A regional health authority is tendering for physiotherapy robot carts: a robot arm on a wheeled cabinet, with three therapy heads for smokeless moxibustion heat, electromagnetic deep warming and deep massage. Therapists are scarce, and one of them should be able to look after two couches at once.

1. We expect to build 200 carts a year. The tender's ceiling is 45,000 dollars a cart, so ours may cost at most 25,000 to make.
2. We are a machine shop with a small welding and fitting crew. We can't pay for steel moulds for parts over 300 mm, and our welded frames come out true to about 2 mm.
3. With its head upright, the arm must treat skin 600 to 900 mm above the floor, up to 500 mm beyond the cart's foremost point. It must also meet the slopes of a back squarely.
4. It carries 5 kg at a tool flange to ISO 9409-1-50-4-M6. It presses down on the body with 60 N, and never with more than 100 N.
5. The cart passes a door 800 mm wide and weighs at most 170 kg. It must not tip with the loaded arm stretched out to any side and 80 N hung on the head.
6. The push handle lies between 850 and 1150 mm above the floor, and bears 400 N downward.
7. Supply is 220 V, 50 Hz, at most 1.3 kW. IEC 60601-1 applies.
8. Heads are changed by hand, without tools, within a minute. The two not in use ride on the cart.
9. Herb fumes are filtered in the cart, and the filter comes out from outside. Heating cuts out at a skin temperature of 45 °C at the latest.
10. Therapist and patient can each stop the arm. If the mains fails, nothing may fall, and one person must be able to free the patient by hand.
11. One technician replaces a faulty arm joint on site within half a day.
12. Staff wipe the cabinet between patients, so its sides and top should show no screw heads.

# The design

Forward distances run from the middle of the base toward the arm; heights are from the floor.

**1. The arm leans out of the cabinet's shoulder.** With the front castors turned out, their pedals reach 341 + 112 = 453 mm forward, so the head must get to 953 mm. I take an upper arm of 400 mm and a forearm of 260 mm with a 45 mm offset: 400 + √(260² + 45²) = 664 mm from shoulder to wrist. An upright arm on the flat top could stand no further forward than 112 mm, and would reach 112 + 664 − 453 = 323 mm past the cart. That fails. A base axis leaning 40° puts the shoulder axis at 400 mm forward and 1148 mm high. The worst case is the short bell head, 341 mm from wrist axis to studs, on skin at 600 mm: the wrist drops 207 mm, and 400 + √(664² − 207²) − 453 = 578 mm remains.

Six axes place the head and tilt it both ways. Five could do that for a round head, but would leave its turn about its own axis, and so the hose's side, to chance. A seventh adds cost that the brief doesn't call for.

**2. A heavy, low base holds it.** With the castors swivelled the wrong way, the front wheels touch at 341 − 36 = 305 mm. The stretched arm with 5 kg gives about 77 + 22.4 × 9.81 × 0.095 = 98 N m about that line (the 77 N m are worked out under 3), and 80 N at the cup adds 80 × 1.14 = 91 N m. The rest of the cart, about 128 kg centred near the middle, holds 128 × 9.81 × 0.305 = 383 N m, about twice the sum. Sideways the ratio is similar. The steel chassis is 10 mm thick; a 19 kg ballast plate under it lifts the margin from 1.7 to 2. Longer outriggers would do the same, but people trip over them.

**3. Two joint sizes serve six axes.** At full level reach, with the 5 kg centred at the flange, the shoulder carries (2.5 × 0.2 + 4.7 × 0.42 + 2.7 × 0.64 + 5 × 0.736) × 9.81 = 77 N m. A high-torque strain wave set of size 25 gives 87 N m rated, and more than the 157 N m peak that the joint is built for. Its motor offers 1.4 × 100 × 0.7 = 98 N m and 3000 / 100 = 30 rpm, or 180°/s; its brake holds 1.5 × 100 = 150 N m. The plain set is cheaper, but rated for 67 N m: a real head, about 3 kg on the tool side and plumb, wouldn't overload it with 61 N m, but the full 5 kg would.

Joints 4 to 6 use high-torque sets of size 14: 10 N m rated, 28 N m peak. Large sets there would add 1.4 kg each, and about 24 N m at the shoulder. Six tailored sizes would split small batches further.

**4. Each joint is a cartridge.** Bearing, gear, motor, brake, encoders and drive board are built on the bench, slid into the link and screwed through a lip or face plate. Building the joint inside the casting would save a housing, but then no technician could exchange it in half a day. The gear's cup is screwed to the output ring on a 30 mm circle. Peak torque asks 157 / 0.015 = 10.5 kN there, and friction under eight M5 gives only about 12 kN. Two 4 mm hardened dowels therefore carry the torque, at 157 / 0.030 / 12.6 = 415 MPa in shear, of the 700 MPa or so that such pins stand.

A thin tube lines each hollow shaft, 13 or 8 mm clear, for the 48 V and CAN cables. It also carries the output's encoder ring back to the board.

**5. The links are sand castings.** At 200 a year, A356 over sand cores needs only patterns. Milling from solid wastes most of the block; die casting needs tools that this volume can't repay. Walls of about 5 mm follow from casting, not load: at the forearm's bend, which is cut half open for its joint, 80 N sideways on the head gives about 33 N m / 3,000 mm³ = 11 MPa in bending. With the head plumb it twists the open section instead, with at most 80 × 393 / (113 × 5² / 3) = 33 MPa in shear; even untreated A356 yields only at about 50.

**6. The cabinet accepts a crooked frame.** Posts and rails are 30 × 30 × 2 mm tube, welded to the chassis. Moulded covers are ruled out by size, so they are ABS V0 sheet, routed or bent hot; only base cover and belly pan are vacuum-formed, which needs no steel mould. M5 screws float in sleeves of 9 mm bore, M6 screws in stouter ones of 10 mm, and front and shoulder covers have 2.5 mm of air at each side. Bosses glued behind the panels keep most screws inside.

The handle is a 15 × 55 mm aluminium bar. Under 400 N it sees 200 × 207 / 7560 = 5.5 MPa at its rear bolts. Each front bolt lifts its top rail with 200 × 207 / 72 = 575 N, which gives at most 27,000 / 1320 = 20 MPa in the rail's drilled section.

**7. Heads hang on one coupler.** A 32 mm spigot enters the coupler, a key sets its angle, a spring latch catches it, and a thumb screw's cone draws it up tight. A bayonet would twist the contacts and the flue. A force sensor sits between flange and coupler, so it feels the head but not the hose.

**8. Heat without fire.** Burning moxa would make smoke and ash. A ring heater at 300 °C faces the skin from 21.5 mm, behind a guard, and only warms the herb around it. An infrared thermometer looks down the middle at the skin. The 18 mm fume hose can't pass a 13 mm bore, so it runs outside the arm and narrows the travel of axes 1, 4 and 6. The bell head has a thermistor in each of its eight studs.

**9. Massage by crank.** A 4 mm throw strokes the tip 8 mm. Pressed with 60 N, the crank sees 60 × 0.004 = 0.24 N m at most and 0.17 N m on average (rms), against 0.22 N m rated.

**10. Stopping and letting go.** Two stop buttons, and a hand switch that plugs in for the patient, open the 48 V contactors, and all brakes close. The hand switch comes with the cart: a bought stop button that latches, on a 3 m lead. Its two closed contacts complete the stop circuits, so the arm can't run while it is unplugged. A button on the forearm then feeds only the wrist bend's brake, from a battery, and the head swings away. Freeing every brake would let the arm drop.

**Making**
- Castings: 2 to 3 mm of stock on machined faces, cores held through the openings.
- Cartridge parts: mostly turned in two set-ups, then drilled; the cable tubes are sawn and ground.
- Head shells, round caps and tool sleeve: injection-moulded, with draft; all under 300 mm.
- Small arm covers: printed in PA12, filled and painted; the two fairings round the arm's root likewise, in resin.
- Fairing plugs: silicone cord 7.5 mm thick, pressed into the 7 mm holes over the screws and cut flush.
- Frame: sawn tube and laser-cut plate, welded and coated.
- Bought: gears, bearings, motors, brakes, castors, supplies, controller, sensor, generator, fume extractor and the patient's hand switch, which the model doesn't show.

**Assembly and service**
1. Weld the frame; fit ballast, transformer, fans, belly pan, castors and base cover.
2. Slide in the four loaded shelves from the front.
3. Fit side panels, end cover, alcove liner, rack, handle and top plate.
4. Build the cartridges, then the arm from the foot outward; bolt it on its seat.
5. Close shoulder and front covers and the fairings, and plug the fairings' screw holes; fit heads and hose.

For service inside the cabinet, the fairings and the front cover come off first; the fairings' plugs are picked out with an awl, and renewed. Joints 3, 5 and 6 come out at the rear, under their caps; 1, 2 and 4 come out forward on their face plates.

**Check against the brief**
1. Cost: not costed; a priced parts list has to show whether 25,000 dollars are enough. Two joint sizes, sand castings and sheet covers serve it.
2. Maker's limits: met, for moulds and for the frame. Sleeves and cover holes are 2 × 2 = 4 mm wider than their screws, and so take up the frame's 2 mm. Sleeves of 8.4 mm bore would take up only 1.7 mm, and 1.2 mm round the M6 screws of handle and rack, and a bad frame would need a file. The front cover's holes are 9 mm wide, so it is held between 15 mm washers and standoffs 16 mm across; the usual 7 mm standoffs would slip into them.
3. Reach: met at the far end, 578 mm at the worst height and head. Close to the cart, where the arm folds up, and on slopes: to be tested.
4. Payload: met with the 5 kg centred at the flange. At full stretch the shoulder is at 77 of 87 N m and the forearm roll at about 9 of 10; plain gear sets, rated 67 and 7.8 N m, would miss both. A load centred beyond the flange is worse, so a load diagram has to be worked out before release. With the tool tilted, the forearm roll comes close to its 10 N m, which must be checked on the weighed arm. Sideways, the probe's tip bears at most 10 / 0.393 = 25 N steadily. Pressing down with 60 N: met, with 60 × 0.664 = 40 N m at the shoulder and 60 × 0.136 = 8.2 N m at the forearm roll, both eased by the arm's own weight. The 100 N limit: missed. The shoulder's motor alone could press with 98 / 0.664 = 148 N, so a second force measurement must open the contactors without the controller. Where it sits, and how its signal gets through the joints to the safety unit, has still to be worked out; the model doesn't have it.
5. Door: met, 550 mm, or 691 mm with all castors sideways. Mass: met, 150 kg estimated. Tipping: to be tested.
6. Handle: met, 958 to 1013 mm, and 400 N, with 5.5 and 20 MPa in metals that yield above 230.
7. Power: not shown yet. The ratings add up to 600 + 350 + 300 = 1250 W before converter losses, and to 950 / 0.9 + 300 = 1356 W at 90 % efficiency, so not everything may run flat out together: the controller must cap the arm's draw at 480 W, and so its speed. The cart then takes (480 + 350) / 0.9 + 300 = 1222 W, or 1222 / 0.95 = 1286 W with 5 % lost in the isolating transformer. Those 14 W in hand rest on assumed efficiencies, so the full draw must be measured, and the cap lowered if it passes 1300 W. IEC 60601-1: to be tested; an isolating transformer and V0 covers serve it, but the fairings' resin has still to be proved against fire.
8. Head change: no tools; the minute is to be tested. Parking: met for bell and probe; the moxa head has to hang with its flue outward, to be tested.
9. Filter: met, 130 × 95 mm through a hatch of 150 × 115 mm. Cut-outs are set at 42 °C for moxa and bell; to be tested. For moxa, 45 °C would leave nothing for the thermometer's error or the heat left in the heater; 42 °C leaves 3 °C, and the arm lifts the head. A stop or a mains failure bars the lift, so the margin is to be tested without it.
10. Therapist's stop: met. Patient's stop: met by the hand switch, without which the arm doesn't run. Mains failure: met, the brakes hold 150 N m against 77 at the shoulder, and 0.3 × 100 = 30 N m against 9 at the forearm roll. Release by hand: to be tested. Whether one therapist can look after two couches this way has to be tried with staff.
11. Joint exchange: to be tested.
12. Screw heads: met. Behind the hatch lie mains circuits, so it keeps four screws, which only a tool opens; a white film stuck over hatch and seam hides them, and is renewed with the filter. The arm's fairings have four sunk ones under flush plugs. Six more show on the front, which the brief allows.

Weak spots: the rims of the shoulder casting feed poorly, so the first ones are X-rayed. The sleeve and two head shells have sharp inside corners, which must be rounded before their moulds are cut.

design.py (build123d, millimetres) builds the pieces and their assembly, and ends with product, the parts list, where each made piece names the folder of its shop programs. Part 1 of 6:

FILE: design.py
"""Physiotherapy robot cart: a six-axis arm on a wheeled cabinet, with three therapy heads."""
import math
from bisect import bisect
from collections import defaultdict
from functools import cache
from itertools import accumulate
from types import SimpleNamespace
from typing import NamedTuple

from build123d import *


# ---- Base
BASE_L, BASE_W, BASE_R, BASE_WAIST = 780, 550, 42, 14
SKIRT_Z, DECK_Z, DECK_EDGE_R, DECK_WALL, DECK_DRAFT = 133, 208, 16, 3, 3
CHASSIS_Z, CHASSIS_T, CHASSIS_INSET = 140, 10, 9
CASTOR_X, CASTOR_Y, CASTOR_D, CASTOR_W, CASTOR_TRAIL = 341, 233, 125, 68, 36
CASTOR_HEADINGS = {(-1, -1): 180, (-1, 1): -38, (1, -1): 5, (1, 1): 0}
PAN_X, PAN_L, PAN_W, PAN_R, PAN_Z, PAN_SLOPE, PAN_WALL, PAN_RIM = -8, 560, 366, 62, 48, 20, 3, 18
VENT_D, VENT_PITCH, VENT_COLUMNS, VENT_ROWS, VENT_TOP, VENT_STEP = 4.5, 12, 35, 6, 128, 7
BALLAST_X, BALLAST_L, BALLAST_W, BALLAST_R, BALLAST_T = -60, 340, 240, 20, 30

# ---- Cabinet
HALF_W, PANEL_T, PANEL_REAR_X, PANEL_SEAM_X, PANEL_TAPER = 200, 10, -241, -185, 7
FRONT_X, TOP_Z, SHOULDER_R, TOE_R = 312, 1038, 200, 72
TRIM_W, TRIM_LAP, TRIM_T, TRIM_R, TRIM_X, COVER_GAP = 25, 10, 12, 10, 15, 0.4
WRAP_GAP, LINER_GAP = 2.5, 1.5  # beside the covers between the trims, and between the panels: they take up the frame's +-2 and the sheets' thickness
SPLIT_ANGLE, WINDOW_ANGLES, WINDOW_W, TOE_ANGLE = 43, (27, 66), 124, 63  # round the shoulder from upright
FAIRING_SCREWS, HOSE_EXIT = ((34, 76), (52, 76)), (58, 120)  # angle and y
INLET_Z, STOP_Z, EXHAUST_Z = 345, 790, 660
SIDE_STOP_X, SIDE_BUTTON_Z, BUTTON_WELL = -35, 900, (34, 4)  # a second stop button, under the handle on the far side
HATCH_X, HATCH_Z, HATCH_WAY, HATCH_LAP, OUTLET_X = 45, 490, (150, 115), 13, 165  # the filter's hatch and the extractor's outlet, on the far side
ALCOVE_X, ALCOVE_R, SILL_Z = -122, 88, 612
END_X, END_HALF_W, END_R, END_SEAM_X, COVER_T = -308, 193, 30, -266, 3
PORT_Z, PORT_PITCH, PORT_HOLE = 503, 36, 16.2
TOP_REAR_X, TOP_T, TOP_R = -215, 25, 40
HANDLE_X, HANDLE_END_X, HANDLE_Z, HANDLE_H, HANDLE_T, HANDLE_R = -293, 5, 958, 55, 15, 70
HANDLE_BOLTS_X = (-86, -14)
RACK_X, RACK_Z, RACK_T, RACK_H, RACK_HALF_W, RACK_R, RACK_CHEEK, RACK_BACK, RACK_RISE_X = -290, 913, 17, 44, 198, 25, 6, 14, -185
STATION_X, STATION_Y = -250, 100

# ---- Frame
TUBE, TUBE_WALL, BOSS_D, BOSS_L, STANDOFF_L = 30, 2, 24, 18, 40
FLOOR_Z = CHASSIS_Z + CHASSIS_T
FRAME_Y = HALF_W - PANEL_T - BOSS_L - TUBE / 2
FRONT_POST_X = FRONT_X - COVER_T - STANDOFF_L - TUBE / 2
REAR_POST_X = ALCOVE_X + COVER_T + BOSS_L + TUBE / 2
END_POST_X, END_POST_Y = END_X + COVER_T + BOSS_L + TUBE / 2, 130
RAIL_Z = TOP_Z - COVER_T - STANDOFF_L - TUBE / 2
CROSS_L = 2 * FRAME_Y - TUBE
SHELF_Z, SHELF_T, SHELF_LIP, SHELF_SCREW_Y, BAY_X, BAY_Y, BAY_HOLES = (290, 400, 590, 700), 2, 24, 100, 80, 68, (150, 50)
PANEL_BOSS_Z, END_BOSS_Z, FRONT_SCREW_Z, LINER_BOSS_Z, RACK_BOLT_Z = (335, 800), (250, 560), (300, 560, 760), 740, 944
TOP_BOSS_X, TOP_SCREW_X, TOP_CROSS_X, DECK_BOSSES = (-50, 2), (60, 100), 34, ((200, 230), (320, 90))
TUBE_SLEEVE_D, TUBE_SLEEVE_BORE, WIDE_SLEEVE_D, WIDE_SLEEVE_BORE, THREADED_SLEEVE_D = 12, 9, 14, 10, 10  # M5 screws float in the plain sleeves and M6 in the wide ones, which takes up the welded frame's errors
SPACER_D, HANDLE_GAP, HANDLE_WASHER_T, COVER_RIB, TOP_RIB_X, FLOAT = 22, 0.5, 3, (290, 30), 25, 4
SEAT_T, SEAT_L = 12, 160
FAN_X, FAN_Y, FAN_HOLES, TRANSFORMER_X, TRANSFORMER_D, TRANSFORMER_H = 175, 68, 105, -130, 186, 91
FLOOR_UNIT_X, FLOOR_UNITS, LUG = 40, {"Release battery": (-130, 116, 62, 36), "Inrush limiter": (-40, 90, 42, 24)}, (12, 2)  # y, length, width, height; the lugs' length and thickness

# ---- Arm
SHOULDER_AT, BASE_LEAN, SEAT_DROP = (400, 0, 1148), 40, 280
UPPER_ARM, ELBOW_OFFSET, FOREARM, WRIST_OFFSET = 400, 45, 260, 136
UPPER_LEAN, FOREARM_DIP = 41, 36
SEAM_GAP, CAST_WALL, STOCK, FACE_STOCK, CAP_WALL, DRAFT = 0.5, 5, 2, 3, 2.5, 1
FOOT_D, FOOT_T, FOOT_PCD = 150, 14, 132
SHOULDER_D, NECK_D, NECK_L, SHOULDER_FACE, SHOULDER_BACK, SHOULDER_CAP = 118, 115, 180, 69, 62, 80
ELBOW_D, ELBOW_FACE, ELBOW_BACK, ELBOW_CAP, NOSE_L = 102, 55, 44, 77, 171
FOREARM_ROOT_D, FOREARM_D, FOREARM_FACE, FOREARM_BACK, FOREARM_CAP_X, DRIVER_GAP = 78, 72, 69, 4, -42, 36
WRIST_D, STUB_D, WRIST_FACE, WRIST_SEAT, WRIST_SLANT, WRIST_CAP, WRIST_CAP_SLANT = 68, 66, 45, 38, 14, 54, 6
# Upper arm, along it from the shoulder: x, outer and inner side, half width, fullness
UPPER_ROWS = [(0, -163, -30, 59, 5), (10, -163, -32, 59, 5), (45, -163, -70, 57, 3.4), (80, -162, -84, 55, 2.8), (130, -160, -86, 53, 2.6), (200, -155, -82, 51, 2.6),
              (270, -148, -74, 50, 3), (330, -141, -45, 50, 4), (385, -136, -3, 51, 5), (400, -136, -2, 51, 5)]
UPPER_ROOM_ROWS = [(0, -147, -92.5, 52, 4.2), (10, -147, -92.5, 52, 4.2), (45, -147, -92, 50, 3.4), (80, -149, -90.5, 49, 2.9), (130, -155, -91, 48, 2.6), (200, -150, -87, 46, 2.6),
                   (270, -143, -80, 45, 3), (330, -122, -78.5, 44, 4), (385, -120, -78.5, 45, 4.5), (400, -120, -78.5, 45, 4.5)]
# Its covers: centre, radius, x of the straight edge, and y of the seat
UPPER_COVERS = [(0, 47, 54, -153), (UPPER_ARM, 40, UPPER_ARM - 40, -126)]
COVER_LAND, COVER_CORNER, PRY_NOTCH_D = 9, 12, 5
COVER_SCREW_ANGLES, PRY_NOTCH_ANGLES = [(108, 180, 252), (45, -45)], [(92, 216), ()]  # round each cover's arc, from the arm's length
FACET_X, FACET_DEPTH = (55, 350), 1.2  # a narrow flat at 45 degrees runs along both outer shoulders of the upper arm
# Nose of the elbow housing, along the forearm: x, under and upper side, half width, fullness
NOSE_ROWS = [(0, -44, 44, 42.5, 2.4), (40, -62, 42, 43.5, 2.4), (80, -79, 35, 43.5, 2.5), (115, -85, 27, 42, 2.5), (138, -85, 21, 41, 2.4), (154, -85, 9, 40, 2.3), (164, -85, -2, 39.7, 2.1), (NOSE_L + FACE_STOCK, -84.5, -5.5, 39.5, 2)]
NOSE_ROOM_ROWS = [(0, -38, 38, 38, 2.4), (40, -56, 37, 39.3, 2.4), (80, -73.5, 30, 39, 2.5), (115, -80, 22, 37, 2.5), (137, -79, 15, 36, 2.4), (155, -75, -4, 31, 2.2)]
# Fairing round the arm's root, down axis 1 from the shoulder: depth, up-slope and down-slope edge, half width
FAIRING_ROWS = [(143, -63, 63, 63), (165, -75, 64, 66), (195, -96, 68, 75), (235, -126, 88, 95), (285, -166, 126, 122)]
FAIRING_WALL, FAIRING_LAND, HOSE_D, HOSE_BORE = 3, 1.5, 18, 14

# ---- Joint cartridges. z = 0 is the front of the output bearing's outer ring; the output looks along +z.
LARGE = SimpleNamespace(
    name="large", od=94, lip=10, ring_w=14, pcd=82, n=8, m=4, out_d=60, pilot=2, out_pcd=48, out_m=5, dowel=4, seal=(70, 5), flange=9, way=26,
    size=25, spline_d=85, spline_w=10, spline_pcd=75, spline_n=12, spline_m=4, cup_l=22, pitch_d=63.5, boss_d=40, boss_t=5, boss_bore=20, boss_pcd=30, boss_m=5,
    tube=15, tube_wall=1, shaft_bore=16, hub_seat=19, front=(30, 42, 7), rear=(25, 37, 7), steady=(15, 21, 4), plug_m=3, stator_d=85, stack=13, winding=5.5, rim=2.2, gap_d=63, rotor_bore=51,
    shield_t=4, shield_m=2.5, brake=(72, 14), brake_pcd=64, brake_m=3, rings=(30, 46), board_d=80, board_hole=15, post=10, lead=4, plate_d=SHOULDER_D, plate_pcd=108, spigot=99,
    torque=(87, 157), motor=(1.4, 11.5, 3000), brake_torque=1.5, grams=(380, 330, 210, 84, 126, 164, 168, 120, 270, 35))
SMALL = SimpleNamespace(
    name="small", od=58, lip=7, ring_w=9, pcd=50, n=6, m=3, out_d=34, pilot=1.5, out_pcd=25, out_m=3, dowel=3, seal=(41, 4), flange=6, way=14,
    size=14, spline_d=50, spline_w=6, spline_pcd=44, spline_n=6, spline_m=3, cup_l=18.5, pitch_d=35.6, boss_d=23, boss_t=3, boss_bore=12, boss_pcd=17.2, boss_m=3,
    tube=10, tube_wall=1, shaft_bore=11, hub_seat=13, front=(20, 32, 7), rear=(15, 24, 5), steady=(10, 15, 4), plug_m=2, stator_d=50, stack=8, winding=4, rim=1.6, gap_d=35, rotor_bore=26,
    shield_t=3, shield_m=2, brake=(42, 10), brake_pcd=36, brake_m=2, rings=(19, 29), board_d=48, board_hole=9, post=6, lead=2.5, plate_d=FOREARM_ROOT_D, plate_pcd=69, spigot=62,
    torque=(10, 28), motor=(0.25, 3.4, 5000), brake_torque=0.3, grams=(105, 105, 45, 18, 27, 40, 43, 33, 70, 10))
# Lengths of their screws, which are all of class 12.9, and of their dowels
LARGE.screws = SimpleNamespace(lip=25, keeper=16, output=16, cup=16, spline=20, plug=16, shield=10, brake=16, plate=12, dowel=12)
SMALL.screws = SimpleNamespace(lip=18, keeper=10, output=10, cup=10, spline=16, plug=10, shield=8, brake=12, plate=10, dowel=8)
BOARD_T, BOARD_RISE, POST_M, CLAMP_T, GLUE_PLAY = 1.6, 6, 2.5, 3, 0.04
SEAT_RELIEF = 1.5  # a link's bore is so much wider round the end shield's screw heads
for J in (LARGE, SMALL):
    J.out_z = J.lip + SEAM_GAP + J.pilot
    J.cup_z = -J.ring_w - 1
    J.spline_z = J.cup_z - J.cup_l
    J.motor_z = J.spline_z - J.spline_w
    J.front_z = J.motor_z - 2.5
    J.wall_z = J.front_z - J.front[2]
    J.stack_z = J.wall_z - 1 - J.winding
    J.rear_z = J.stack_z - J.stack - 4
    J.shield_z = J.stack_z - J.stack - J.winding - 3.5
    J.relief_z = J.shield_z + 1
    J.brake_z = J.shield_z - J.shield_t
    J.encoder_z = J.brake_z - J.brake[1]
    J.hub_z = J.brake_z - 3.5
    J.steady_z = J.encoder_z + J.steady[2] - 1
    J.board_z = J.encoder_z - BOARD_RISE
    J.post_z = J.board_z - BOARD_T - J.post
    J.lead_r = J.stator_d / 2 - J.lead / 2 - 1.5

# ---- Tool side, down axis 6 from axis 5
FLANGE_Z, FLANGE_D, FLANGE_PCD, FLANGE_PILOT = 72, 63, 50, 31.5  # ISO 9409-1-50-4-M6
SENSOR_D, SENSOR_H, SENSOR_PCD, SENSOR_PILOT = 75, 38, 60, 52
COUPLER_D, COUPLER_Z, CONTACT_D, LATCH_SEAT, LATCH_FACE_D = 76, 167, 20, 36.5, 14
CONTACT_FLANGE, CONTACT_RISE, PEG_D, PEG_L, PEG_R = 27, 1.5, 2, 3, 12  # of both contact blocks
KEY_D, KEY_L, KEY_PROUD, KEY_R, KEY_ANGLE = 5, 14, 6, 23, 135  # the dowel that lets a head in at one angle only
CLAMP_M, CLAMP_ANGLE, CLAMP_SEAT_D, CLAMP_DRAW = 6, -22, 6, 0.3  # the thumb screw whose cone draws the head up
TOOL_BOARD_D, TOOL_BOARD_PCD, KEY_WAY_D, KEY_WAY_ANGLE = 47, 39, 8, 200  # the board in the coupler, and the way of the keypad's leads
SLEEVE_D, SLEEVE_TOP_D, SLEEVE_Z, SLEEVE_END, SLEEVE_WALL, KEYPAD_X, KEYPAD_W, KEYPAD_TOP = 98, 88, 53, 150, 3, 52, 58, 60
BUTTON_Z, BUTTON_PITCH, BUTTON_D, SOCKET_Z, KEYPAD_WINDOW = 93, 12, 5, 118, (44, 86, 130)
SLEEVE_VENT_D, SLEEVE_VENT_Z, SLEEVE_VENT_ANGLE = 3, 141, 43  # a small hole on each side of the keypad
ADAPTER_D, ADAPTER_T, ADAPTER_NECK_D, ADAPTER_NECK, ADAPTER_PCD, SPIGOT_D, SPIGOT_L, LATCH_Z, LATCH_ANGLE = 72, 4, 56, 5, 40, 32, 14, 9, -68

# ---- Heads, down from the underside of the adapter's neck
HEAD_WALL, LID_TOP_T = 3, 4.5
LID_ROWS = [(0, 66, 2.4), (4, 78, 3), (10, 92, 4), (12.5, 97.5, 4.4), (16, 99.4, 4.5)]  # depth, half width, fullness
LID_LIP_ROWS = [(15.5, 98.4, 4.5), (17, 98.3, 4.5)]  # it stands on the shell, and leaves a groove at the seam
LID_ROOM_ROWS = [(LID_TOP_T, 65, 2.4), (8.3, 77, 3), (13, 90, 4), (15.2, 94.5, 4.4), (18, 96.5, 4.5)]
MOXA_ROWS = [(17, 100, 4.5), (28, 99.3, 4.5), (39, 98, 4.5), (47, 89, 3.8), (56, 76, 2.8), (70, 72, 2.2), (120, 69, 2.1), (160, 63, 2), (172, 58, 2)]
MOXA_ROOM_ROWS = [(16, 97.3, 4.5), (27, 96.3, 4.5), (37.5, 95, 4.5), (44.5, 87.2, 3.8), (54, 73.3, 2.8), (69.5, 69, 2.2), (120, 66, 2.1), (159, 60, 2), (169, 56, 2)]
LID_SCREW_R, LID_SCREW_ANGLE, BARB_R, BARB_ANGLE, CAMERA_R, CAMERA_ANGLE, RIB_W, RIB_TOP = 78, 40, 68, -45, 92, -45, 24, 95
CUP_TOP_D, CUP_D, CUP_H, BURNER_D, BURNER_FLANGE, BURNER_PCD, FLOOR_T = 62, 85, 31, 60, 86, 76, 12
BELL_ROWS = [(0, 42), (7, 35), (20, 27), (45, 23.5), (72, 25), (94, 30), (117, 42), (136, 58.5), (142, 59.5)]  # depth, radius
BELL_ROOM_ROWS = [(3, 19.6), (50, 20.3), (72, 22), (83, 23.8), (94, 26.9), (106, 32), (117, 38.3), (127, 46.7), (136, 54.8), (142, 56.5)]
BELL_POCKET = [(0, 21.8), (25, 22.3), (25, 23.4), (20, 24.6), (13, 27.6), (7, 32), (0, 38.5)]  # cores out the flare from above
BELL_RING_H, STUD_D, STUD_H, STUD_PCD, STUDS = 8, 14, 15, 68, 8
PROBE_ROWS = [(0, 44), (8, 38), (22, 32), (45, 27.5), (90, 28), (130, 28.5), (155, 28)]
PROBE_ROOM_ROWS, PROBE_POCKET = [(3, 24), (155, 25.5)], [(0, 26.1), (31, 26.6), (31, 27.6), (22, 29.4), (8, 35), (0, 40.5)]
PROBE_VENT, PROBE_VENT_Z = (8, 4.5), 20
PROBE_NOSE_ROWS = [(155, 28), (170, 27), (180, 24.5), (184, 21)]
BELL_LEAD, PROBE_LEAD, LEAD_BOSS_D = (33, 38), (57, 50), 19  # depth, and how far the boss stands out
TIP_D, TIP_Z, TIP_H = 30, 182, 31
PLUNGER_D, CRANK_THROW, CRANK_Z, PROBE_DECK, BUSH_L = 12, 4, 120, 155, 20
KEYWAY_W, KEYWAY_Y, TONGUE_TOP = 5, 9, 130  # a tongue on the nose runs in a keyway of the yoke, and keeps the plunger from turning

# ---- Where the links stand
SHOULDER = Location(SHOULDER_AT, (0, BASE_LEAN, 0))
UPPER = Location(SHOULDER_AT, (0, UPPER_LEAN - 90, 0))
ELBOW = Location((UPPER * Pos(UPPER_ARM, 0, 0)).position, (0, FOREARM_DIP, 0))
FORE = ELBOW * Pos(FOREARM, 0, -ELBOW_OFFSET)
WRIST = Location((FORE * Pos(0, -WRIST_OFFSET, 0)).position)


def facing(at, way, x=None):
    """A place whose z axis looks along way."""
    return Plane(at, x or ((0, 1, 0) if abs(Vector(way).X) > 0.99 else Vector(1, 0, 0) - Vector(way) * Vector(way).X), way).location


X, Y, Z = Vector(1, 0, 0), Vector(0, 1, 0), Vector(0, 0, 1)
# Each cartridge in the link that houses it, and in the link that is screwed to its output
HOUSED = {1: facing((0, 0, -NECK_L), -Z), 2: facing((0, -SHOULDER_FACE, 0), -Y), 3: facing((0, -ELBOW_FACE, 0), -Y, Z.rotate(Axis.Y, 15)),
          4: facing((NOSE_L, 0, -ELBOW_OFFSET), X), 5: facing((0, -FOREARM_FACE, 0), -Y, -Z), 6: facing((0, 0, -WRIST_FACE), -Z)}
DRIVEN = {**HOUSED, 3: facing((UPPER_ARM, -ELBOW_FACE, 0), -Y), 4: facing((NOSE_L - FOREARM, 0, 0), X), 5: facing((0, WRIST_OFFSET - FOREARM_FACE, 0), -Y)}

# ---- Holes and sketches that many pieces share
PITCH = {2: 0.4, 2.5: 0.45, 3: 0.5, 4: 0.7, 5: 0.8, 6: 1, 8: 1.25, 10: 1.5, 12: 1.75}
CLEAR = {2: 2.4, 2.5: 2.9, 3: 3.4, 4: 4.5, 5: 5.5, 6: 6.6, 8: 9, 10: 11, 12: 13}
HEAD = {2: 3.8, 2.5: 4.5, 3: 5.5, 4: 7, 5: 8.5, 6: 10, 8: 13, 10: 16}
KEY = {2: 1.5, 2.5: 2, 3: 2.5, 4: 3, 5: 4, 6: 5, 8: 6, 10: 8}
POINT = math.tan(math.radians(20))  # of a carbide drill


class Bore(NamedTuple):
    """A hole from "at" along "way": drilled d by depth, then tapped, counterbored, countersunk or reamed."""
    at: Vector
    way: Vector
    d: float
    depth: float
    blind: bool = False
    tap: float = 0
    tap_depth: float = 0
    pitch: float = 0
    sink_d: float = 0
    sink: float = 0
    cone: float = 0
    ream: bool = False
    draft: float = 0


def circle_of(pcd, n, z, start=0):
    return [Vector(pcd / 2, 0, z).rotate(Axis.Z, start + 360 * k / n) for k in range(n)]


def corners(dx, dy, z=0, x=0, y=0):
    return [Vector(x + i * dx / 2, y + j * dy / 2, z) for i in (-1, 1) for j in (-1, 1)]


def plain(points, way, d, depth, **more):
    return [Bore(Vector(p), Vector(way), d, depth, **more) for p in points]


def clear(points, way, m, depth, sink=0):
    return plain(points, way, CLEAR[m], depth, sink_d=round(HEAD[m] + 0.4, 1) if sink else 0, sink=sink)


def countersunk(points, way, m, depth):
    return plain(points, way, CLEAR[m], depth, cone=round(2.24 * m, 2))


def tapped(points, way, m, depth, through=False, pitch=0):
    p = pitch or PITCH[m]
    return plain(points, way, round(m - p, 1 if m > 3 else 2), depth if through else depth + 2 * p, blind=not through, tap=m, tap_depth=depth, pitch=p)


def moved(place, holes):
    return [h._replace(at=(place * Pos(h.at)).position, way=(place * Pos(h.way)).position - place.position) for h in holes]


@cache
def hole_shape(d, depth, blind, tap, tap_depth, pitch, sink_d, sink, cone, ream, draft):
    r = d / 2
    mouth = ([(tap / 2, 0), (tap / 2, tap_depth), (r, tap_depth)] if tap else [(sink_d / 2 + sink * math.tan(math.radians(draft)), 0), (sink_d / 2, sink), (r, sink)] if sink
             else [(cone / 2, 0), (r, cone / 2 - r)] if cone else [(r, 0)])
    end = [(r, depth), (0, depth + r * POINT * blind)]
    if tap and not blind:
        mouth, end = mouth[:2], end[1:]
    return Solid.revolve(Face(Wire.make_polygon([(x, 0, z) for x, z in [(0, 0), *mouth, *end]])), 360, Axis.Z)


def drill(holes):
    """Takes the holes out of the part that is being built."""
    add([facing(h.at, h.way) * hole_shape(*h[2:]) for h in holes], mode=Mode.SUBTRACT)


def broken(profile):
    """The corners of a profile of (diameter, z) or (diameter, z, chamfer), as (radius, z)."""
    points, out = [Vector(p[0] / 2, p[1]) for p in profile], []
    for k, p in enumerate(points):
        out += [p + (q - p).normalized() * profile[k][2] for q in (points[k - 1], points[(k + 1) % len(points)])] if len(profile[k]) > 2 else [p]
    return [(p.X, p.Y) for p in out]


def half_section(profile):
    """A turned piece's half section, on the XZ plane."""
    with BuildSketch(Plane.XZ) as half:
        with BuildLine():
            Polyline(*broken(profile), close=True)
        make_face()
    return half.sketch


def ring(bore, d, z0, z1, edge=0):
    e = (edge,) if edge else ()
    return [(bore, z0, *e * bool(bore)), (d, z0, *e), (d, z1, *e), (bore, z1, *e * bool(bore))]


def rounded_outline(points, plane=Plane.XY):
    """A sketch through corners (x, y) or (x, y, radius)."""
    with BuildSketch(plane) as outline:
        with BuildLine():
            Polyline(*[p[:2] for p in points], close=True)
        make_face()
        for x, y, r in [p for p in points if len(p) > 2]:
            fillet(outline.vertices().sort_by_distance((x, y, 0))[0], r)
    return outline.sketch


def rod(d, start, end):
    start, end = Vector(start), Vector(end)
    return Solid.make_cylinder(d / 2, (end - start).length, Plane(facing(start, (end - start).normalized())))


def drafted(d, tip, root, draft=DRAFT):
    """A moulded boss, d across at its tip."""
    way = Vector(root) - Vector(tip)
    return Solid.make_cone(d / 2, d / 2 + way.length * math.tan(math.radians(draft)), way.length, Plane(facing(tip, way.normalized())))


def moulded(holes):
    return [h._replace(draft=DRAFT) for h in holes]


def block(low, high):
    return Solid.make_box(*(Vector(high) - Vector(low)), Plane(low))


def spun(profile, place=Location()):
    return place * Solid.revolve(half_section(profile).face(), 360, Axis.Z)


def section(x, y0, y1, half, n, draft=1.5):
    """The two halves of a full oval across X at x: y0 to y1 wide, half high. Both lean in from the parting, z = 0, by the draft."""
    y, wide, edges = (y0 + y1) / 2, (y1 - y0) / 2, []
    lean = math.tan(math.radians(draft)) * half
    for high in (half, -half):
        turns = [k * math.pi / 400 for k in range(401)]
        rise = [abs(math.sin(t)) ** (2 / n) if 0 < k < 400 else 0 for k, t in enumerate(turns)]
        fine = [Vector(x, y + (wide - lean * r) * math.copysign(abs(math.cos(t)) ** (2 / n), math.cos(t)), high * r) for t, r in zip(turns, rise)]
        run = [0, *accumulate((b - a).length for a, b in zip(fine, fine[1:]))]
        spots = [(bisect(run, s := run[-1] * k / 12) - 1, s) for k in range(1, 12)]
        points = [fine[0], *(fine[i] + (fine[i + 1] - fine[i]) * ((s - run[i]) / (run[i + 1] - run[i])) for i, s in spots), fine[-1]]
        ways = [Vector(0, -lean, way * high).normalized() * (run[-1] / 12) for way in (1, -1)]
        edges.append(Edge.make_spline(points, ways, parameters=list(range(13)), scale=False))
    return edges


def even(rows, count):
    """Rows at even steps, on curves that pass through the given ones and never overshoot them."""
    steps = [math.hypot(b[0] - a[0], max(abs(v - u) for u, v in zip(a[1:], b[1:]))) for a, b in zip(rows, rows[1:])]
    rates = [[(v - u) / h for u, v in zip(a, b)] for a, b, h in zip(rows, rows[1:], steps)]
    slopes = [rates[0], *([2 * p * q / (p + q) if p * q > 0 else 0 for p, q in zip(a, b)] for a, b in zip(rates, rates[1:])), rates[-1]]
    out = []
    for i in range(1, count - 1):
        s, k = i * sum(steps) / (count - 1), 0
        while k < len(steps) - 1 and s > steps[k]:
            s, k = s - steps[k], k + 1
        t, h = s / steps[k], steps[k]
        out.append([(1 + 2 * t) * (1 - t) ** 2 * a + t * (1 - t) ** 2 * h * p + t * t * (3 - 2 * t) * b + t * t * (t - 1) * h * q for a, b, p, q in zip(rows[k], rows[k + 1], slopes[k], slopes[k + 1])])
    return [rows[0], *out, rows[-1]]


def lofted(rows, count=16, draft=1.5, at=Plane.XY):
    return Solid.make_loft([at * Wire(section(*r, draft)) for r in even(rows, count)])


def seam_edges(part, *bodies):
    """The edges along which two bodies of a part meet."""
    return [e for e in part.edges() if all(min(f.distance_to(e @ 0.37) for f in b.faces()) < 0.01 for b in bodies)]


# ======== The joint cartridge. Both sizes are built alike; J is LARGE or SMALL.
def sized(make):
    """Builds each size once."""
    made = {}
    return lambda J: made[J.name] if J.name in made else made.setdefault(J.name, make(J))


def lip_holes(J):
    return clear(circle_of(J.pcd, J.n, J.lip), -Z, J.m, J.lip, sink=J.m + 0.5)


def keeper_holes(J):
    return clear(circle_of(J.pcd, 2, 0, 180 / J.n), -Z, J.m, J.ring_w, sink=J.m + 0.5)


def output_threads(J):
    return tapped(circle_of(J.out_pcd, J.n, J.out_z), -Z, J.out_m, 2 * J.out_m + 1) + tapped(circle_of(J.boss_pcd, J.n, J.cup_z, 180 / J.n), Z, J.boss_m, 2 * J.boss_m + 1)


def dowel_at(J, z):
    return circle_of(J.out_pcd, 1, z, 180 / J.n)


def cup_dowel_holes(J):
    """Two dowels through the flexspline's boss into the bearing's inner ring carry the torque; the screws clamp."""
    return plain(circle_of(J.boss_pcd, 2, J.cup_z - J.boss_t), Z, J.dowel, J.screws.dowel)


def mount_holes(J):
    """In the link that is screwed to the output: its screws, and the dowel that clocks it."""
    return clear(circle_of(J.out_pcd, J.n, J.out_z + J.flange), -Z, J.out_m, J.flange) + plain(dowel_at(J, J.out_z), Z, J.dowel + 0.1, J.flange)


def mount_profile(J, reach):
    """In that link: the pilot over the output ring, the cable way, and the face for the screw heads."""
    heads, face = J.out_pcd + HEAD[J.out_m] + 2, J.lip + SEAM_GAP
    return [(0, face - 1), (J.out_d + 1.04, face - 1), (J.out_d + 1.04, face), (J.out_d + 0.04, face + 0.5), (J.out_d + 0.04, J.out_z), (J.way, J.out_z), (J.way, J.out_z + J.flange),
            (heads, J.out_z + J.flange), (heads, J.out_z + reach), (0, J.out_z + reach)]


def seat_profile(J, depth):
    """In a link that takes its cartridge from behind: the relief with its lead-in, the bore, and the seal's seat in the lip."""
    relief = [(J.od + SEAT_RELIEF, -depth), (J.od + SEAT_RELIEF, J.relief_z), (J.od + 1.05, J.relief_z), (J.od + 0.05, J.relief_z + 0.5)]
    return [(0, -depth), *relief, (J.od + 0.05, 0), (J.seal[0], 0), (J.seal[0], J.lip - 0.5), (J.seal[0] + 1, J.lip), (J.seal[0] + 1, J.lip + 1), (0, J.lip + 1)]


@sized
def make_bearing_outer_ring(J):
    with BuildPart() as outer:
        revolve(half_section([(J.out_d + 0.6, 0), (J.od, 0, 0.5), (J.od, -J.ring_w, 0.5), (J.pitch_d + 6.4, -J.ring_w), (J.pitch_d + 6.4, 2 - J.ring_w), (J.out_d + 0.6, 2 - J.ring_w)]))
        drill(clear(circle_of(J.pcd, J.n, 0), -Z, J.m, J.ring_w) + keeper_holes(J))
    return outer.part


@sized
def make_bearing_inner_ring(J):
    with BuildPart() as inner:
        revolve(half_section([(J.boss_bore, J.out_z, 0.5), (J.out_d, J.out_z, 0.5), (J.out_d, J.cup_z + 1), (J.boss_d, J.cup_z + 1), (J.boss_d, J.cup_z), (J.boss_bore, J.cup_z)]))
        drill(output_threads(J) + cup_dowel_holes(J) + plain(dowel_at(J, J.out_z), -Z, J.dowel, 1.5 * J.dowel))
    return inner.part


@sized
def make_output_seal(J):
    d, w = J.seal
    with BuildPart() as seal:
        revolve(half_section([(d, 0), (d, w, 0.3), (J.out_d + 1, w), (J.out_d, w - 1.5), (J.out_d, w - 2), (J.out_d + 2, w - 2), (J.out_d + 2, w - 1), (d - 2, w - 1), (d - 2, 0)]))
    return seal.part


def gear_housing_profile(J):
    bore, spigot, end = J.pitch_d + 2, J.pitch_d + 6.38, J.spline_z - J.spline_w / 2
    return [(bore, 1.5 - J.ring_w), (spigot, 1.5 - J.ring_w, 0.4), (spigot, -J.ring_w), (J.od - 0.1, -J.ring_w, 0.5), (J.od - 0.1, end, 0.5), (J.spline_d + 0.02, end, 0.5), (J.spline_d + 0.02, J.spline_z), (bore, J.spline_z)]


def gear_housing_holes(J):
    front = circle_of(J.pcd, J.n, -J.ring_w) + circle_of(J.pcd, 2, -J.ring_w, 180 / J.n)
    return tapped(front, -Z, J.m, 2 * J.m + 1) + tapped(circle_of(J.spline_pcd, J.spline_n, J.spline_z, 15), Z, J.spline_m, 2 * J.spline_m + 0.5)


@sized
def make_gear_housing(J):
    with BuildPart() as housing:
        revolve(half_section(gear_housing_profile(J)))
        drill(gear_housing_holes(J))
    return housing.part


@sized
def make_circular_spline(J):
    with BuildPart() as spline:
        revolve(half_section(ring(J.pitch_d + 0.1, J.spline_d, J.motor_z, J.spline_z, 0.4)))
        drill(clear(circle_of(J.spline_pcd, J.spline_n, J.motor_z, 15), Z, J.spline_m, J.spline_w))
    return spline.part


def clamp_holes(J):
    return clear(circle_of(J.boss_pcd, J.n, J.cup_z - J.boss_t - CLAMP_T, 180 / J.n), Z, J.boss_m, CLAMP_T)


@sized
def make_flexspline(J):  # drawn round and without teeth, like the circular spline and the wave generator
    d, t, low = J.pitch_d - 0.25, 0.6, J.cup_z
    with BuildPart() as cup:
        revolve(half_section([(J.boss_bore, low), (J.boss_d, low), (J.boss_d, low - 0.3), (d, low - 0.3, 1.5), (d, J.motor_z), (d - 2 * t, J.motor_z), (d - 2 * t, low - 0.3 - t, 1.2),
                              (J.boss_d, low - 0.3 - t), (J.boss_d, low - J.boss_t), (J.boss_bore, low - J.boss_t)]))
        drill(moved(Pos(0, 0, CLAMP_T), [h._replace(depth=J.boss_t) for h in clamp_holes(J)]) + cup_dowel_holes(J))
    return cup.part


def plug_holes(J):
    return clear(circle_of((J.front[0] + J.shaft_bore) / 2, 4, J.spline_z), -Z, J.plug_m, J.spline_w + 0.5)


@sized
def make_wave_generator(J):
    hub, balls = J.front[0] + 3.4, 0.82 * J.pitch_d
    with BuildPart() as plug:
        revolve(half_section([(J.shaft_bore, J.spline_z), (balls - 2, J.spline_z), (balls - 2, J.spline_z - 2), (balls + 2, J.spline_z - 2), (balls + 2, J.spline_z), (J.pitch_d - 1.8, J.spline_z, 0.3),
                              (J.pitch_d - 1.8, J.motor_z + 0.3), (hub, J.motor_z + 0.3), (hub, J.front_z), (J.front[0] + 0.02, J.front_z), (J.front[0] + 0.02, J.motor_z - 0.5), (J.shaft_bore, J.motor_z - 0.5)]))
        drill(plug_holes(J))
    return plug.part


def cable_tube_ends(J):
    return J.encoder_z - 4, J.cup_z + 4


def cup_clamp_profile(J):
    """The cable tube is bonded in it against a shoulder."""
    seat, stop, way = J.cup_z - J.boss_t, cable_tube_ends(J)[1], J.tube - 2 * J.tube_wall
    return [(way, stop + 1.5, 0.5), (J.boss_bore - 0.02, stop + 1.5, 0.3), (J.boss_bore - 0.02, seat), (J.boss_d, seat, 0.3), (J.boss_d, seat - CLAMP_T, 0.3), (J.tube, seat - CLAMP_T, 0.3), (J.tube, stop), (way, stop)]


@sized
def make_cup_clamp(J):
    with BuildPart() as clamp:
        revolve(half_section(cup_clamp_profile(J)))
        drill(clamp_holes(J))
    return clamp.part


@sized
def make_cable_tube(J):  # ground, for the cup clamp at one end and a bearing at the other
    with BuildPart() as tube:
        revolve(half_section(ring(J.tube - 2 * J.tube_wall, J.tube - GLUE_PLAY, *cable_tube_ends(J))))
    return tube.part


def motor_housing_profile(J):
    start, coil = J.motor_z + J.spline_w / 2 - 0.5, J.stator_d - 2 * J.rim + 1.8
    return [(J.spline_d + 0.02, start, 0.5), (J.od - 0.1, start, 0.5), (J.od - 0.1, J.shield_z), (J.stator_d + 0.05, J.shield_z, 0.3), (J.stator_d + 0.05, J.stack_z), (coil, J.stack_z), (coil, J.wall_z),
            (J.front[1], J.wall_z, 0.4), (J.front[1], J.front_z), (J.front[1] - 3, J.front_z), (J.front[1] - 3, J.motor_z - 1), (J.pitch_d + 2, J.motor_z - 1), (J.pitch_d + 2, J.motor_z), (J.spline_d + 0.02, J.motor_z)]


def spline_screw_holes(J):
    return clear(circle_of(J.spline_pcd, J.spline_n, J.stack_z, 15), Z, J.spline_m, J.motor_z - J.stack_z, sink=J.wall_z - J.stack_z + J.spline_m + 0.5)


def shield_screws_at(J, z):
    return circle_of((J.od + J.stator_d) / 2, 4, z, 45)


def motor_housing_holes(J):
    return spline_screw_holes(J) + tapped(shield_screws_at(J, J.shield_z), Z, J.shield_m, 2 * J.shield_m + 2)


@sized
def make_motor_housing(J):
    with BuildPart() as housing:
        revolve(half_section(motor_housing_profile(J)))
        drill(motor_housing_holes(J))
    return housing.part


def rotor_shaft_profile(J):
    front, rear, seat, magnets = J.front[0] + 0.01, J.rear[0] + 0.01, J.rotor_bore - 0.04, J.stack_z + 2
    free, hub, end = J.rear_z - J.rear[2] - 0.5, J.hub_seat - GLUE_PLAY, J.steady_z + 0.5
    return [(J.shaft_bore, J.motor_z - 0.5, 0.3), (front, J.motor_z - 0.5, 0.4), (front, J.wall_z), (front + 3.4, J.wall_z), (front + 3.4, J.wall_z - 1.5), (seat + 3, J.wall_z - 1.5), (seat + 3, magnets), (seat, magnets),
            (seat, J.rear_z + 2, 0.5), (rear + 2.6, J.rear_z + 2), (rear + 2.6, J.rear_z), (rear, J.rear_z), (rear, free), (J.rear[0] - 0.1, free - 0.5), (J.rear[0] - 0.1, J.hub_z, 0.3),
            (hub, J.hub_z), (hub, end, 0.3), (J.shaft_bore, end, 0.3)]


def rotor_shaft_holes(J):
    return tapped([Vector(h.at.X, h.at.Y, J.motor_z - 0.5) for h in plug_holes(J)], -Z, J.plug_m, 2 * J.plug_m + 1)


def brake_flat(J):
    """The flat that drives the brake's disc: its distance from the axis, and where it starts."""
    return J.rear[0] / 2 - 0.8, J.brake_z


@sized
def make_rotor_shaft(J):
    flat, start = brake_flat(J)
    with BuildPart() as shaft:
        revolve(half_section(rotor_shaft_profile(J)))
        add(block((flat, -20, J.encoder_z - 1), (flat + 5, 20, start)), mode=Mode.SUBTRACT)
        drill(rotor_shaft_holes(J))
    return shaft.part


@cache
def make_ball_bearing(size, outer):
    bore, d, w = size
    split = bore + 0.32 * (d - bore)
    with BuildPart() as race:
        revolve(half_section(ring(split + min(0.45, 0.012 * d), d, 0, w, 0.3) if outer else ring(bore, split, 0, w)))
    return race.part


@sized
def make_stator_stack(J):
    with BuildPart() as stack:
        with BuildSketch(Plane.XY.offset(J.stack_z)):
            Circle(J.stator_d / 2)
            Circle(J.gap_d / 2, mode=Mode.SUBTRACT)
            with PolarLocations(J.gap_d / 2, 18):
                Rectangle(2.4, 1.2, mode=Mode.SUBTRACT)
        extrude(amount=-J.stack)
    return stack.part


@sized
def make_stator_windings(J):
    with BuildPart() as windings:
        for z in (J.stack_z, J.stack_z - J.stack - J.winding):
            revolve(half_section(ring(J.gap_d + 2.6, J.stator_d - 2 * J.rim, z, z + J.winding, 0.8)))
    return windings.part


@sized
def make_rotor(J):
    with BuildPart() as rotor:
        with BuildSketch(Plane.XY.offset(J.stack_z + 2)):
            Circle(J.gap_d / 2 - 0.6)
            Circle(J.rotor_bore / 2, mode=Mode.SUBTRACT)
            with PolarLocations(J.gap_d / 2 - 0.6, 20):
                Rectangle(4, 0.5, mode=Mode.SUBTRACT)
        extrude(amount=-J.stack - 4)
    return rotor.part


def end_shield_profile(J):
    hub, stop = J.rear[1] + 5, J.rear_z - J.rear[2] - 0.2
    return [(J.rear[1] + 0.02, J.rear_z, 0.4), (hub, J.rear_z), (hub, J.shield_z + 2), (J.stator_d + 0.02, J.shield_z + 2, 0.4), (J.stator_d + 0.02, J.shield_z), (J.od - 0.1, J.shield_z), (J.od - 0.1, J.brake_z),
            (J.rear[1] - 3, J.brake_z), (J.rear[1] - 3, stop), (J.rear[1] + 0.02, stop)]


def shield_holes(J):
    return clear(shield_screws_at(J, J.brake_z), Z, J.shield_m, J.shield_t)


def lead_way(J):
    """For the bush that the motor's three leads run through."""
    return plain([(-J.lead_r, 0, J.brake_z)], Z, J.lead + 1.5, J.shield_t + 2)[0]


def end_shield_holes(J):
    return shield_holes(J) + tapped(circle_of(J.brake_pcd, 3, J.brake_z, 30), Z, J.brake_m, J.shield_t + 2, through=True) + [lead_way(J)]


@sized
def make_end_shield(J):
    with BuildPart() as shield:
        revolve(half_section(end_shield_profile(J)))
        drill(end_shield_holes(J))
    return shield.part


def make_lead_bush(J):
    return make_round(J.lead + 0.3, lead_way(J).d - 0.05, lead_way(J).depth)


def brake_holes(J):
    return clear(circle_of(J.brake_pcd, 3, J.encoder_z, 30), Z, J.brake_m, J.brake[1], sink=J.brake_m)


def posts_at(J, z):
    return circle_of(J.brake_pcd, 3, z, 90)


def brake_threads(J):
    return tapped(posts_at(J, J.encoder_z), Z, POST_M, 7)


@sized
def make_brake_magnet(J):
    bore, disc = J.rear[0] + 7, J.brake_pcd - 5
    with BuildPart() as magnet:
        revolve(half_section([(bore, J.brake_z), (J.brake[0], J.brake_z, 0.5), (J.brake[0], J.encoder_z, 0.5), (bore, J.encoder_z), (bore, J.brake_z - 3.2), (disc, J.brake_z - 3.2), (disc, J.brake_z - 1.3), (bore, J.brake_z - 1.3)]))
        drill(brake_holes(J) + brake_threads(J))
        add(rod(J.lead + 1.6, (-J.lead_r, 0, J.brake_z), (-J.lead_r, 0, J.encoder_z)), mode=Mode.SUBTRACT)
    return magnet.part


@sized
def make_brake_disc(J):
    hub, flat = J.rear[0] + 6, brake_flat(J)[0]
    with BuildPart() as disc:
        revolve(half_section([(0, J.brake_z), (hub, J.brake_z), (hub, J.brake_z - 1.5), (J.brake_pcd - 6, J.brake_z - 1.5), (J.brake_pcd - 6, J.brake_z - 3), (hub, J.brake_z - 3), (hub, J.hub_z), (0, J.hub_z)]))
        with BuildSketch(Plane.XY.offset(J.brake_z)):
            Circle(J.rear[0] / 2 - 0.03)
            with Locations((flat + 0.02 + 5, 0)):
                Rectangle(10, 30, mode=Mode.SUBTRACT)
        extrude(amount=J.hub_z - J.brake_z, mode=Mode.SUBTRACT)
    return disc.part


def encoder_hub_profile(J):
    """On the rotor shaft's end. It carries the motor's encoder ring, and the sealed bearing that steadies the cable tube and shuts in the reducer's grease."""
    body, pilot, seat, face = J.rear[0] + 6, J.rings[0] + 3 - GLUE_PLAY, J.steady[1] + 0.02, J.encoder_z - 1.6
    return [(J.hub_seat, J.hub_z, 0.3), (body, J.hub_z, 0.3), (body, J.encoder_z - 0.4), (J.rings[1], J.encoder_z - 0.4), (J.rings[1], face), (pilot, face), (pilot, face - 1, 0.3), (J.rings[0] + 1, face - 1),
            (J.rings[0] + 1, face + 0.5), (seat, face + 0.5, 0.3), (seat, J.steady_z), (J.hub_seat, J.steady_z)]


@sized
def make_encoder_hub(J):
    with BuildPart() as hub:
        revolve(half_section(encoder_hub_profile(J)))
    return hub.part


@sized
def make_motor_encoder_ring(J):
    with BuildPart() as disc:
        revolve(half_section(ring(J.rings[0] + 3, J.rings[1], J.encoder_z - 4, J.encoder_z - 1.6)))
    return disc.part


@sized
def make_output_encoder_ring(J):  # its hub stands on the inner ring of the tube's bearing
    hub, seat = J.tube + 1.4, J.steady_z - J.steady[2]
    with BuildPart() as disc:
        revolve(half_section([(J.tube, seat), (hub, seat), (hub, J.encoder_z - 1.6), (J.rings[0], J.encoder_z - 1.6), (J.rings[0], J.encoder_z - 4), (J.tube, J.encoder_z - 4)]))
    return disc.part


def board_place(J):
    """The board's underside, with the two encoder chips, looks at the rings."""
    return Location((0, 0, J.board_z), (0, 180, 0))


@sized
def make_drive_board(J):
    with BuildPart() as board:
        with BuildSketch():
            Circle(J.board_d / 2)
            Circle(J.board_hole / 2, mode=Mode.SUBTRACT)
            with Locations(*posts_at(J, 0)):
                Circle(1.35, mode=Mode.SUBTRACT)
        extrude(amount=BOARD_T)
    return board.part


def face_plate_profile(J):
    return [(J.seal[0], J.lip, 0.5), (J.plate_d, J.lip, 0.5), (J.plate_d, 0), (J.spigot - 0.03, 0), (J.spigot - 0.03, -4, 0.4), (J.od + 0.05, -4, 0.4), (J.od + 0.05, 0), (J.seal[0], 0)]


def plate_screws_at(J, z):
    return circle_of(J.plate_pcd, J.n, z, 180 / J.n)


def plate_holes(J):
    return clear(plate_screws_at(J, J.lip), -Z, J.m, J.lip, sink=J.m + 0.5)


def plate_threads(J):
    return tapped(plate_screws_at(J, 0), -Z, J.m, 2 * J.m + 2)


@sized
def make_face_plate(J):
    with BuildPart() as plate:
        revolve(half_section(face_plate_profile(J)))
        drill(lip_holes(J) + plate_holes(J))
    return plate.part


def mouth_profile(J, depth):
    """In a link that takes its cartridge on a face plate: the bore for the plate's spigot."""
    return [(0, -depth), (J.spigot, -depth), (J.spigot, -0.5), (J.spigot + 1, 0), (J.spigot + 1, 1), (0, 1)]


# ======== The links: hollow sand castings. Each has a skin, which stands a little beyond the machined faces, and a cored room.
MOUTH_L = 18  # the thick rim behind a face plate


def blended(first, second, radius):
    with BuildPart() as body:
        add([first, second])
        fillet(seam_edges(body.part, first, second), radius)
    return body.part.solid()


def cap_holes(J, top):
    """The three screws of a rear cap, sunk from z = top, in the cartridge's coordinates."""
    return clear(posts_at(J, top), Z, POST_M, J.post_z - top, sink=J.post_z - top - 2.5)


def cap_bosses(J, place, skin):
    return [(place * rod(8.5, p, p - Z * 40)) & skin for p in posts_at(J, J.post_z)]

def foot_profile():
    J, end = LARGE, SEAT_DROP - NECK_L
    face, heads = J.lip + SEAM_GAP, J.out_z + J.flange
    return [(J.out_d + 0.04, face, 0.5), (NECK_D, face, 1), (NECK_D, end - FOOT_T), (FOOT_D, end - FOOT_T, 1), (FOOT_D, end, 1), (NECK_D - 14, end, 1), (NECK_D - 14, heads), (J.way, heads), (J.way, J.out_z), (J.out_d + 0.04, J.out_z)]


def foot_bolt_holes():
    return clear(circle_of(FOOT_PCD, 4, SEAT_DROP - NECK_L - FOOT_T, 45), Z, 8, FOOT_T)


def foot_holes():
    return mount_holes(LARGE) + foot_bolt_holes() + plain(circle_of(FOOT_PCD, 2, SEAT_DROP - NECK_L, 90), -Z, 6.1, FOOT_T)


def make_foot():
    with BuildPart() as foot:
        revolve(half_section(foot_profile()))
        drill(foot_holes())
    return foot.part


@cache
def shoulder_skin():
    return blended(rod(SHOULDER_D, (0, -SHOULDER_FACE - FACE_STOCK, 0), (0, SHOULDER_BACK + FACE_STOCK + 5, 0)), rod(NECK_D, (0, 0, -NECK_L - FACE_STOCK), (0, 0, 0)).rotate(Axis.Z, 90), 9)


@cache
def shoulder_room():
    mouth, barrel, neck = LARGE.spigot - 2 * STOCK, SHOULDER_D - 2 * CAST_WALL, NECK_D - 2 * CAST_WALL
    back = SHOULDER_FACE + SHOULDER_BACK
    with BuildPart() as room:
        add(spun([(0, 8), (mouth, 8), (mouth, -MOUTH_L + 2), (barrel, -MOUTH_L - 8), (barrel, -back - 12), (0, -back - 12)], HOUSED[2]))
        add(spun([(0, 8), (mouth, 8), (mouth, -MOUTH_L + 2), (neck, -MOUTH_L - 8), (neck, -NECK_L), (0, -NECK_L)], HOUSED[1]))
    return room.part.solid()


def shoulder_holes():
    return moved(HOUSED[1], plate_threads(LARGE)) + moved(HOUSED[2], plate_threads(LARGE))


def make_shoulder_housing():
    with BuildPart() as housing:
        add(shoulder_skin())
        add(block((-99, -SHOULDER_FACE, -NECK_L), (99, SHOULDER_BACK, 99)), mode=Mode.INTERSECT)
        add(shoulder_room(), mode=Mode.SUBTRACT)
        for k in (1, 2):
            add(spun(mouth_profile(LARGE, MOUTH_L + 4), HOUSED[k]), mode=Mode.SUBTRACT)
        drill(shoulder_holes())
    return housing.part


# The two round caps, in their cartridge's coordinates: diameter, z of the link's rim, z of the top, edge radius
ROUND_CAPS = {"Shoulder cap": (SHOULDER_D, -SHOULDER_FACE - SHOULDER_BACK, -SHOULDER_FACE - SHOULDER_CAP, 14), "Elbow cap": (ELBOW_D, -ELBOW_FACE - ELBOW_BACK, -ELBOW_FACE - ELBOW_CAP, 12)}


def cap_body(name, inset):
    d, seat, top, edge = ROUND_CAPS[name]
    with BuildPart() as body:
        with BuildSketch(Plane.XY.offset(seat)):
            Circle(d / 2 - inset)
        extrude(amount=top + inset - seat, taper=DRAFT)
        fillet(body.edges().group_by(Axis.Z)[0], edge - inset)
    return body.part


def round_cap_holes(name):
    return moulded(cap_holes(LARGE, ROUND_CAPS[name][2]))


def cap_boss_posts(name, d=8):
    return [drafted(d, p, Vector(p.X, p.Y, ROUND_CAPS[name][2] + 0.5)) for p in posts_at(LARGE, LARGE.post_z)]


def make_round_cap(name):
    with BuildPart() as cap:
        add(cap_body(name, 0))
        add(cap_body(name, CAP_WALL), mode=Mode.SUBTRACT)
        add(cap_boss_posts(name))
        drill(round_cap_holes(name))
    return cap.part


def round_ended(rows):
    """A loft whose first and last sections are swung round the two joint axes."""
    with BuildPart() as body:
        add(lofted(rows, 26))
        for row, angle in ((rows[0], -180), (rows[-1], 180)):
            upper = section(*row)[0]
            add(Solid.revolve(Face(Wire([upper, Edge.make_line(upper @ 1, upper @ 0)])), 180, Axis((row[0], 0, 0), Y * math.copysign(1, angle))))
    return body.part.solid()


@cache
def upper_arm_facet(side):
    """What the flat takes off the upper or the lower side; it runs out before each cover."""
    way, rows, frames = (Z * side - Y).normalized(), [row for row in even(UPPER_ROWS, 20) if FACET_X[0] < row[0] < FACET_X[1]], []
    for k, (x, y0, y1, half, n) in enumerate(rows):
        power = n / (n - 1)
        crown = (((y1 - y0) / 2 - 1) ** power + half ** power) ** (1 / power) * math.sqrt(0.5)
        at, across = Vector(x, (y0 + y1) / 2, 0) + way * (crown - (FACET_DEPTH if 0 < k < len(rows) - 1 else -1)), X.cross(way) * 30
        frames.append(Wire.make_polygon([at - across, at + across, at + across + way * 10, at - across + way * 10]))
    return Solid.make_loft(frames)


@cache
def upper_arm_skin():
    with BuildPart() as skin:
        add(round_ended(UPPER_ROWS))
        add([upper_arm_facet(side) for side in (1, -1)], mode=Mode.SUBTRACT)
    return skin.part.solid()


def cover_outline(k, inset, y):
    """The D-shaped outline of an upper-arm cover, on the plane at y."""
    centre, r, edge, _ = UPPER_COVERS[k]
    r, way = r - inset, math.copysign(1, edge - centre)
    edge -= way * inset
    with BuildSketch(Plane.XZ.offset(-y)) as outline:
        with BuildLine():
            ThreePointArc((centre, r), (centre - way * r, 0), (centre, -r))
            Polyline((centre, -r), (edge, -r), (edge, r), (centre, r))
        make_face()
        fillet([v for v in outline.vertices() if abs(v.X - edge) < 0.01], COVER_CORNER + 10 * (inset > 5))
    return outline.sketch


@cache
def upper_arm_room():
    with BuildPart() as room:
        add(round_ended(UPPER_ROOM_ROWS))
        for k, (*_, seat) in enumerate(UPPER_COVERS):
            extrude(cover_outline(k, COVER_LAND, seat + 22), amount=45, dir=-Y)
    return room.part.solid()


def cover_screws_at(k, y):
    centre, r, edge, _ = UPPER_COVERS[k]
    corners = [Vector(edge - math.copysign(8.5, edge - centre), y, s * (r - 8.5)) for s in (1, -1)]
    return corners + [Vector(centre, y, 0) + X.rotate(Axis.Y, -angle) * (r - COVER_LAND / 2) for angle in COVER_SCREW_ANGLES[k]]


def upper_arm_faces():
    """The two joint faces: from x, to x, at y."""
    return [(-70, 135, -SHOULDER_FACE - LARGE.lip - SEAM_GAP), (275, UPPER_ARM + 70, -ELBOW_FACE - LARGE.lip - SEAM_GAP)]


def upper_arm_holes():
    return moved(DRIVEN[2], mount_holes(LARGE)) + moved(DRIVEN[3], mount_holes(LARGE)) + [h for k in (0, 1) for h in tapped(cover_screws_at(k, UPPER_COVERS[k][3]), Y, 2.5, 5)]


def make_upper_arm():
    with BuildPart() as arm:
        add(upper_arm_skin())
        for x0, x1, y in upper_arm_faces():
            add(block((x0, y, -70), (x1, 10, 70)), mode=Mode.SUBTRACT)
        add(upper_arm_room(), mode=Mode.SUBTRACT)
        for k, (*_, seat) in enumerate(UPPER_COVERS):
            extrude(cover_outline(k, 0, seat), amount=20, dir=-Y, mode=Mode.SUBTRACT)
            add(spun(mount_profile(LARGE, 20), DRIVEN[k + 2]), mode=Mode.SUBTRACT)
        drill(upper_arm_holes())
    return arm.part


def cover_holes(k):
    return clear(cover_screws_at(k, UPPER_COVERS[k][3] - 15), Y, 2.5, 15, sink=13)


GUIDE_AT, GUIDE_WAY, EYE_L = Vector(UPPER_ARM, -150, -4), X.rotate(Axis.Y, 40), 12  # the middle of the hose guide's eye, its axis and its length


def hose_eye(at, way, toward, reach):
    """The section of an eye that the hose slides in, on a stalk of that reach."""
    with BuildSketch(Plane(facing(at, way, toward)).offset(-EYE_L / 2)) as eye:
        Circle(HOSE_D / 2 + 4)
        with Locations((reach / 2, 0)):
            Rectangle(reach, HOSE_D + 4)
        Circle(HOSE_D / 2 + 1.5, mode=Mode.SUBTRACT)
    return eye.sketch


def make_upper_arm_cover(k):
    centre, r, _, seat = UPPER_COVERS[k]
    with BuildPart() as cover:
        extrude(cover_outline(k, 0.4, seat), amount=20, dir=-Y)
        add(upper_arm_skin(), mode=Mode.INTERSECT)
        extrude(cover_outline(k, COVER_LAND + 2, seat), amount=4, dir=-Y, mode=Mode.SUBTRACT)
        for angle in PRY_NOTCH_ANGLES[k]:  # where a blade lifts it
            notch = Vector(centre, seat, 0) + X.rotate(Axis.Y, -angle) * r
            add(rod(PRY_NOTCH_D, notch, notch - Y * 20), mode=Mode.SUBTRACT)
        if k:  # the eye that guides the hose round the elbow
            extrude(hose_eye(GUIDE_AT, GUIDE_WAY, Y, 17), amount=EYE_L, dir=GUIDE_WAY)
        drill(cover_holes(k))
    return cover.part


NOSE_PLANE = Plane((0, 0, 0), X, -Y)


@cache
def elbow_skin():
    front, back, lean = ELBOW_FACE + LARGE.lip + STOCK, ELBOW_BACK + 16, math.tan(math.radians(DRAFT))
    waist = ELBOW_D / 2 + lean * ELBOW_BACK  # the barrel has a degree of draft each way
    with BuildPart() as barrel:
        with BuildSketch():
            with BuildLine():
                side = Bezier((lean * front - waist, -front), (-waist, 0), (lean * back - waist, back), weights=(1, 20, 1))
                Polyline(side @ 1, (0, back), (0, -front), side @ 0)
            make_face()
        revolve(axis=Axis.Y)
    with BuildPart() as body:
        add(blended(barrel.part.solid(), lofted(NOSE_ROWS, at=NOSE_PLANE), 10))
        split(bisect_by=Plane.XZ.offset(-ELBOW_BACK - STOCK), keep=Keep.TOP)
    return body.part.solid()


@cache
def elbow_room():
    with BuildPart() as room:
        add(spun([(0, 20), (LARGE.seal[0] - 2 * STOCK, 20), (LARGE.seal[0] - 2 * STOCK, -STOCK), (LARGE.od - 2 * STOCK, -STOCK, 2.5), (LARGE.od - 2 * STOCK, -110), (0, -110)], facing((0, -ELBOW_FACE, 0), -Y, -X)))
        add(lofted(NOSE_ROOM_ROWS, 10, at=NOSE_PLANE))
        add(HOUSED[4] * rod(SMALL.spigot - 2 * STOCK - 1, (0, 0, -40), (0, 0, 8)))
    return room.part.solid()


def elbow_holes():
    return moved(HOUSED[3], lip_holes(LARGE)) + moved(HOUSED[4], plate_threads(SMALL))


def make_elbow_housing():
    with BuildPart() as housing:
        add(elbow_skin())
        add(block((-99, -ELBOW_FACE - LARGE.lip, -99), (NOSE_L, ELBOW_BACK, 99)), mode=Mode.INTERSECT)
        add(elbow_room(), mode=Mode.SUBTRACT)
        add(spun(seat_profile(LARGE, 105), HOUSED[3]), mode=Mode.SUBTRACT)
        add(spun(mouth_profile(SMALL, 30), HOUSED[4]), mode=Mode.SUBTRACT)
        drill(elbow_holes())
    return housing.part


FOREARM_ROOT = NOSE_L + SMALL.lip + SEAM_GAP - FOREARM


def dome_ended(d, root_d, root):
    """A tapered tube along x from its root to a dome round the origin."""
    with BuildPart() as tube:
        with BuildSketch(Plane.XY):
            with BuildLine():
                side = Spline((root, root_d / 2), (0, d / 2), tangents=[(1, 1.5 * (d - root_d) / -root / 2), (1, 0)])
                CenterArc((0, 0), d / 2, 0, 90)
                Polyline((d / 2, 0), (root, 0), side @ 0)
            make_face()
        revolve(axis=Axis.X)
    return tube.part.solid()


@cache
def forearm_skin():
    return blended(dome_ended(FOREARM_D, FOREARM_ROOT_D, FOREARM_ROOT - STOCK), rod(WRIST_D, (0, -FOREARM_FACE - SMALL.lip - STOCK, 0), (0, 0, 0)), 12)


@cache
def forearm_room():
    cored = SMALL.od - 2 * STOCK
    with BuildPart() as room:
        add(spun([(0, FOREARM_ROOT + 9), (FOREARM_ROOT_D - 12, FOREARM_ROOT + 9, 4), (FOREARM_D - 10, -30), (cored - 4, 0), (0, 0)], facing((0, 0, 0), X)))
        add(spun([(0, 16), (SMALL.seal[0] - 2 * STOCK, 16), (SMALL.seal[0] - 2 * STOCK, -STOCK), (cored, -STOCK, 2.5), (cored, -FOREARM_FACE - 45), (0, -FOREARM_FACE - 45)], facing((0, -FOREARM_FACE, 0), -Y)))
    return room.part.solid()
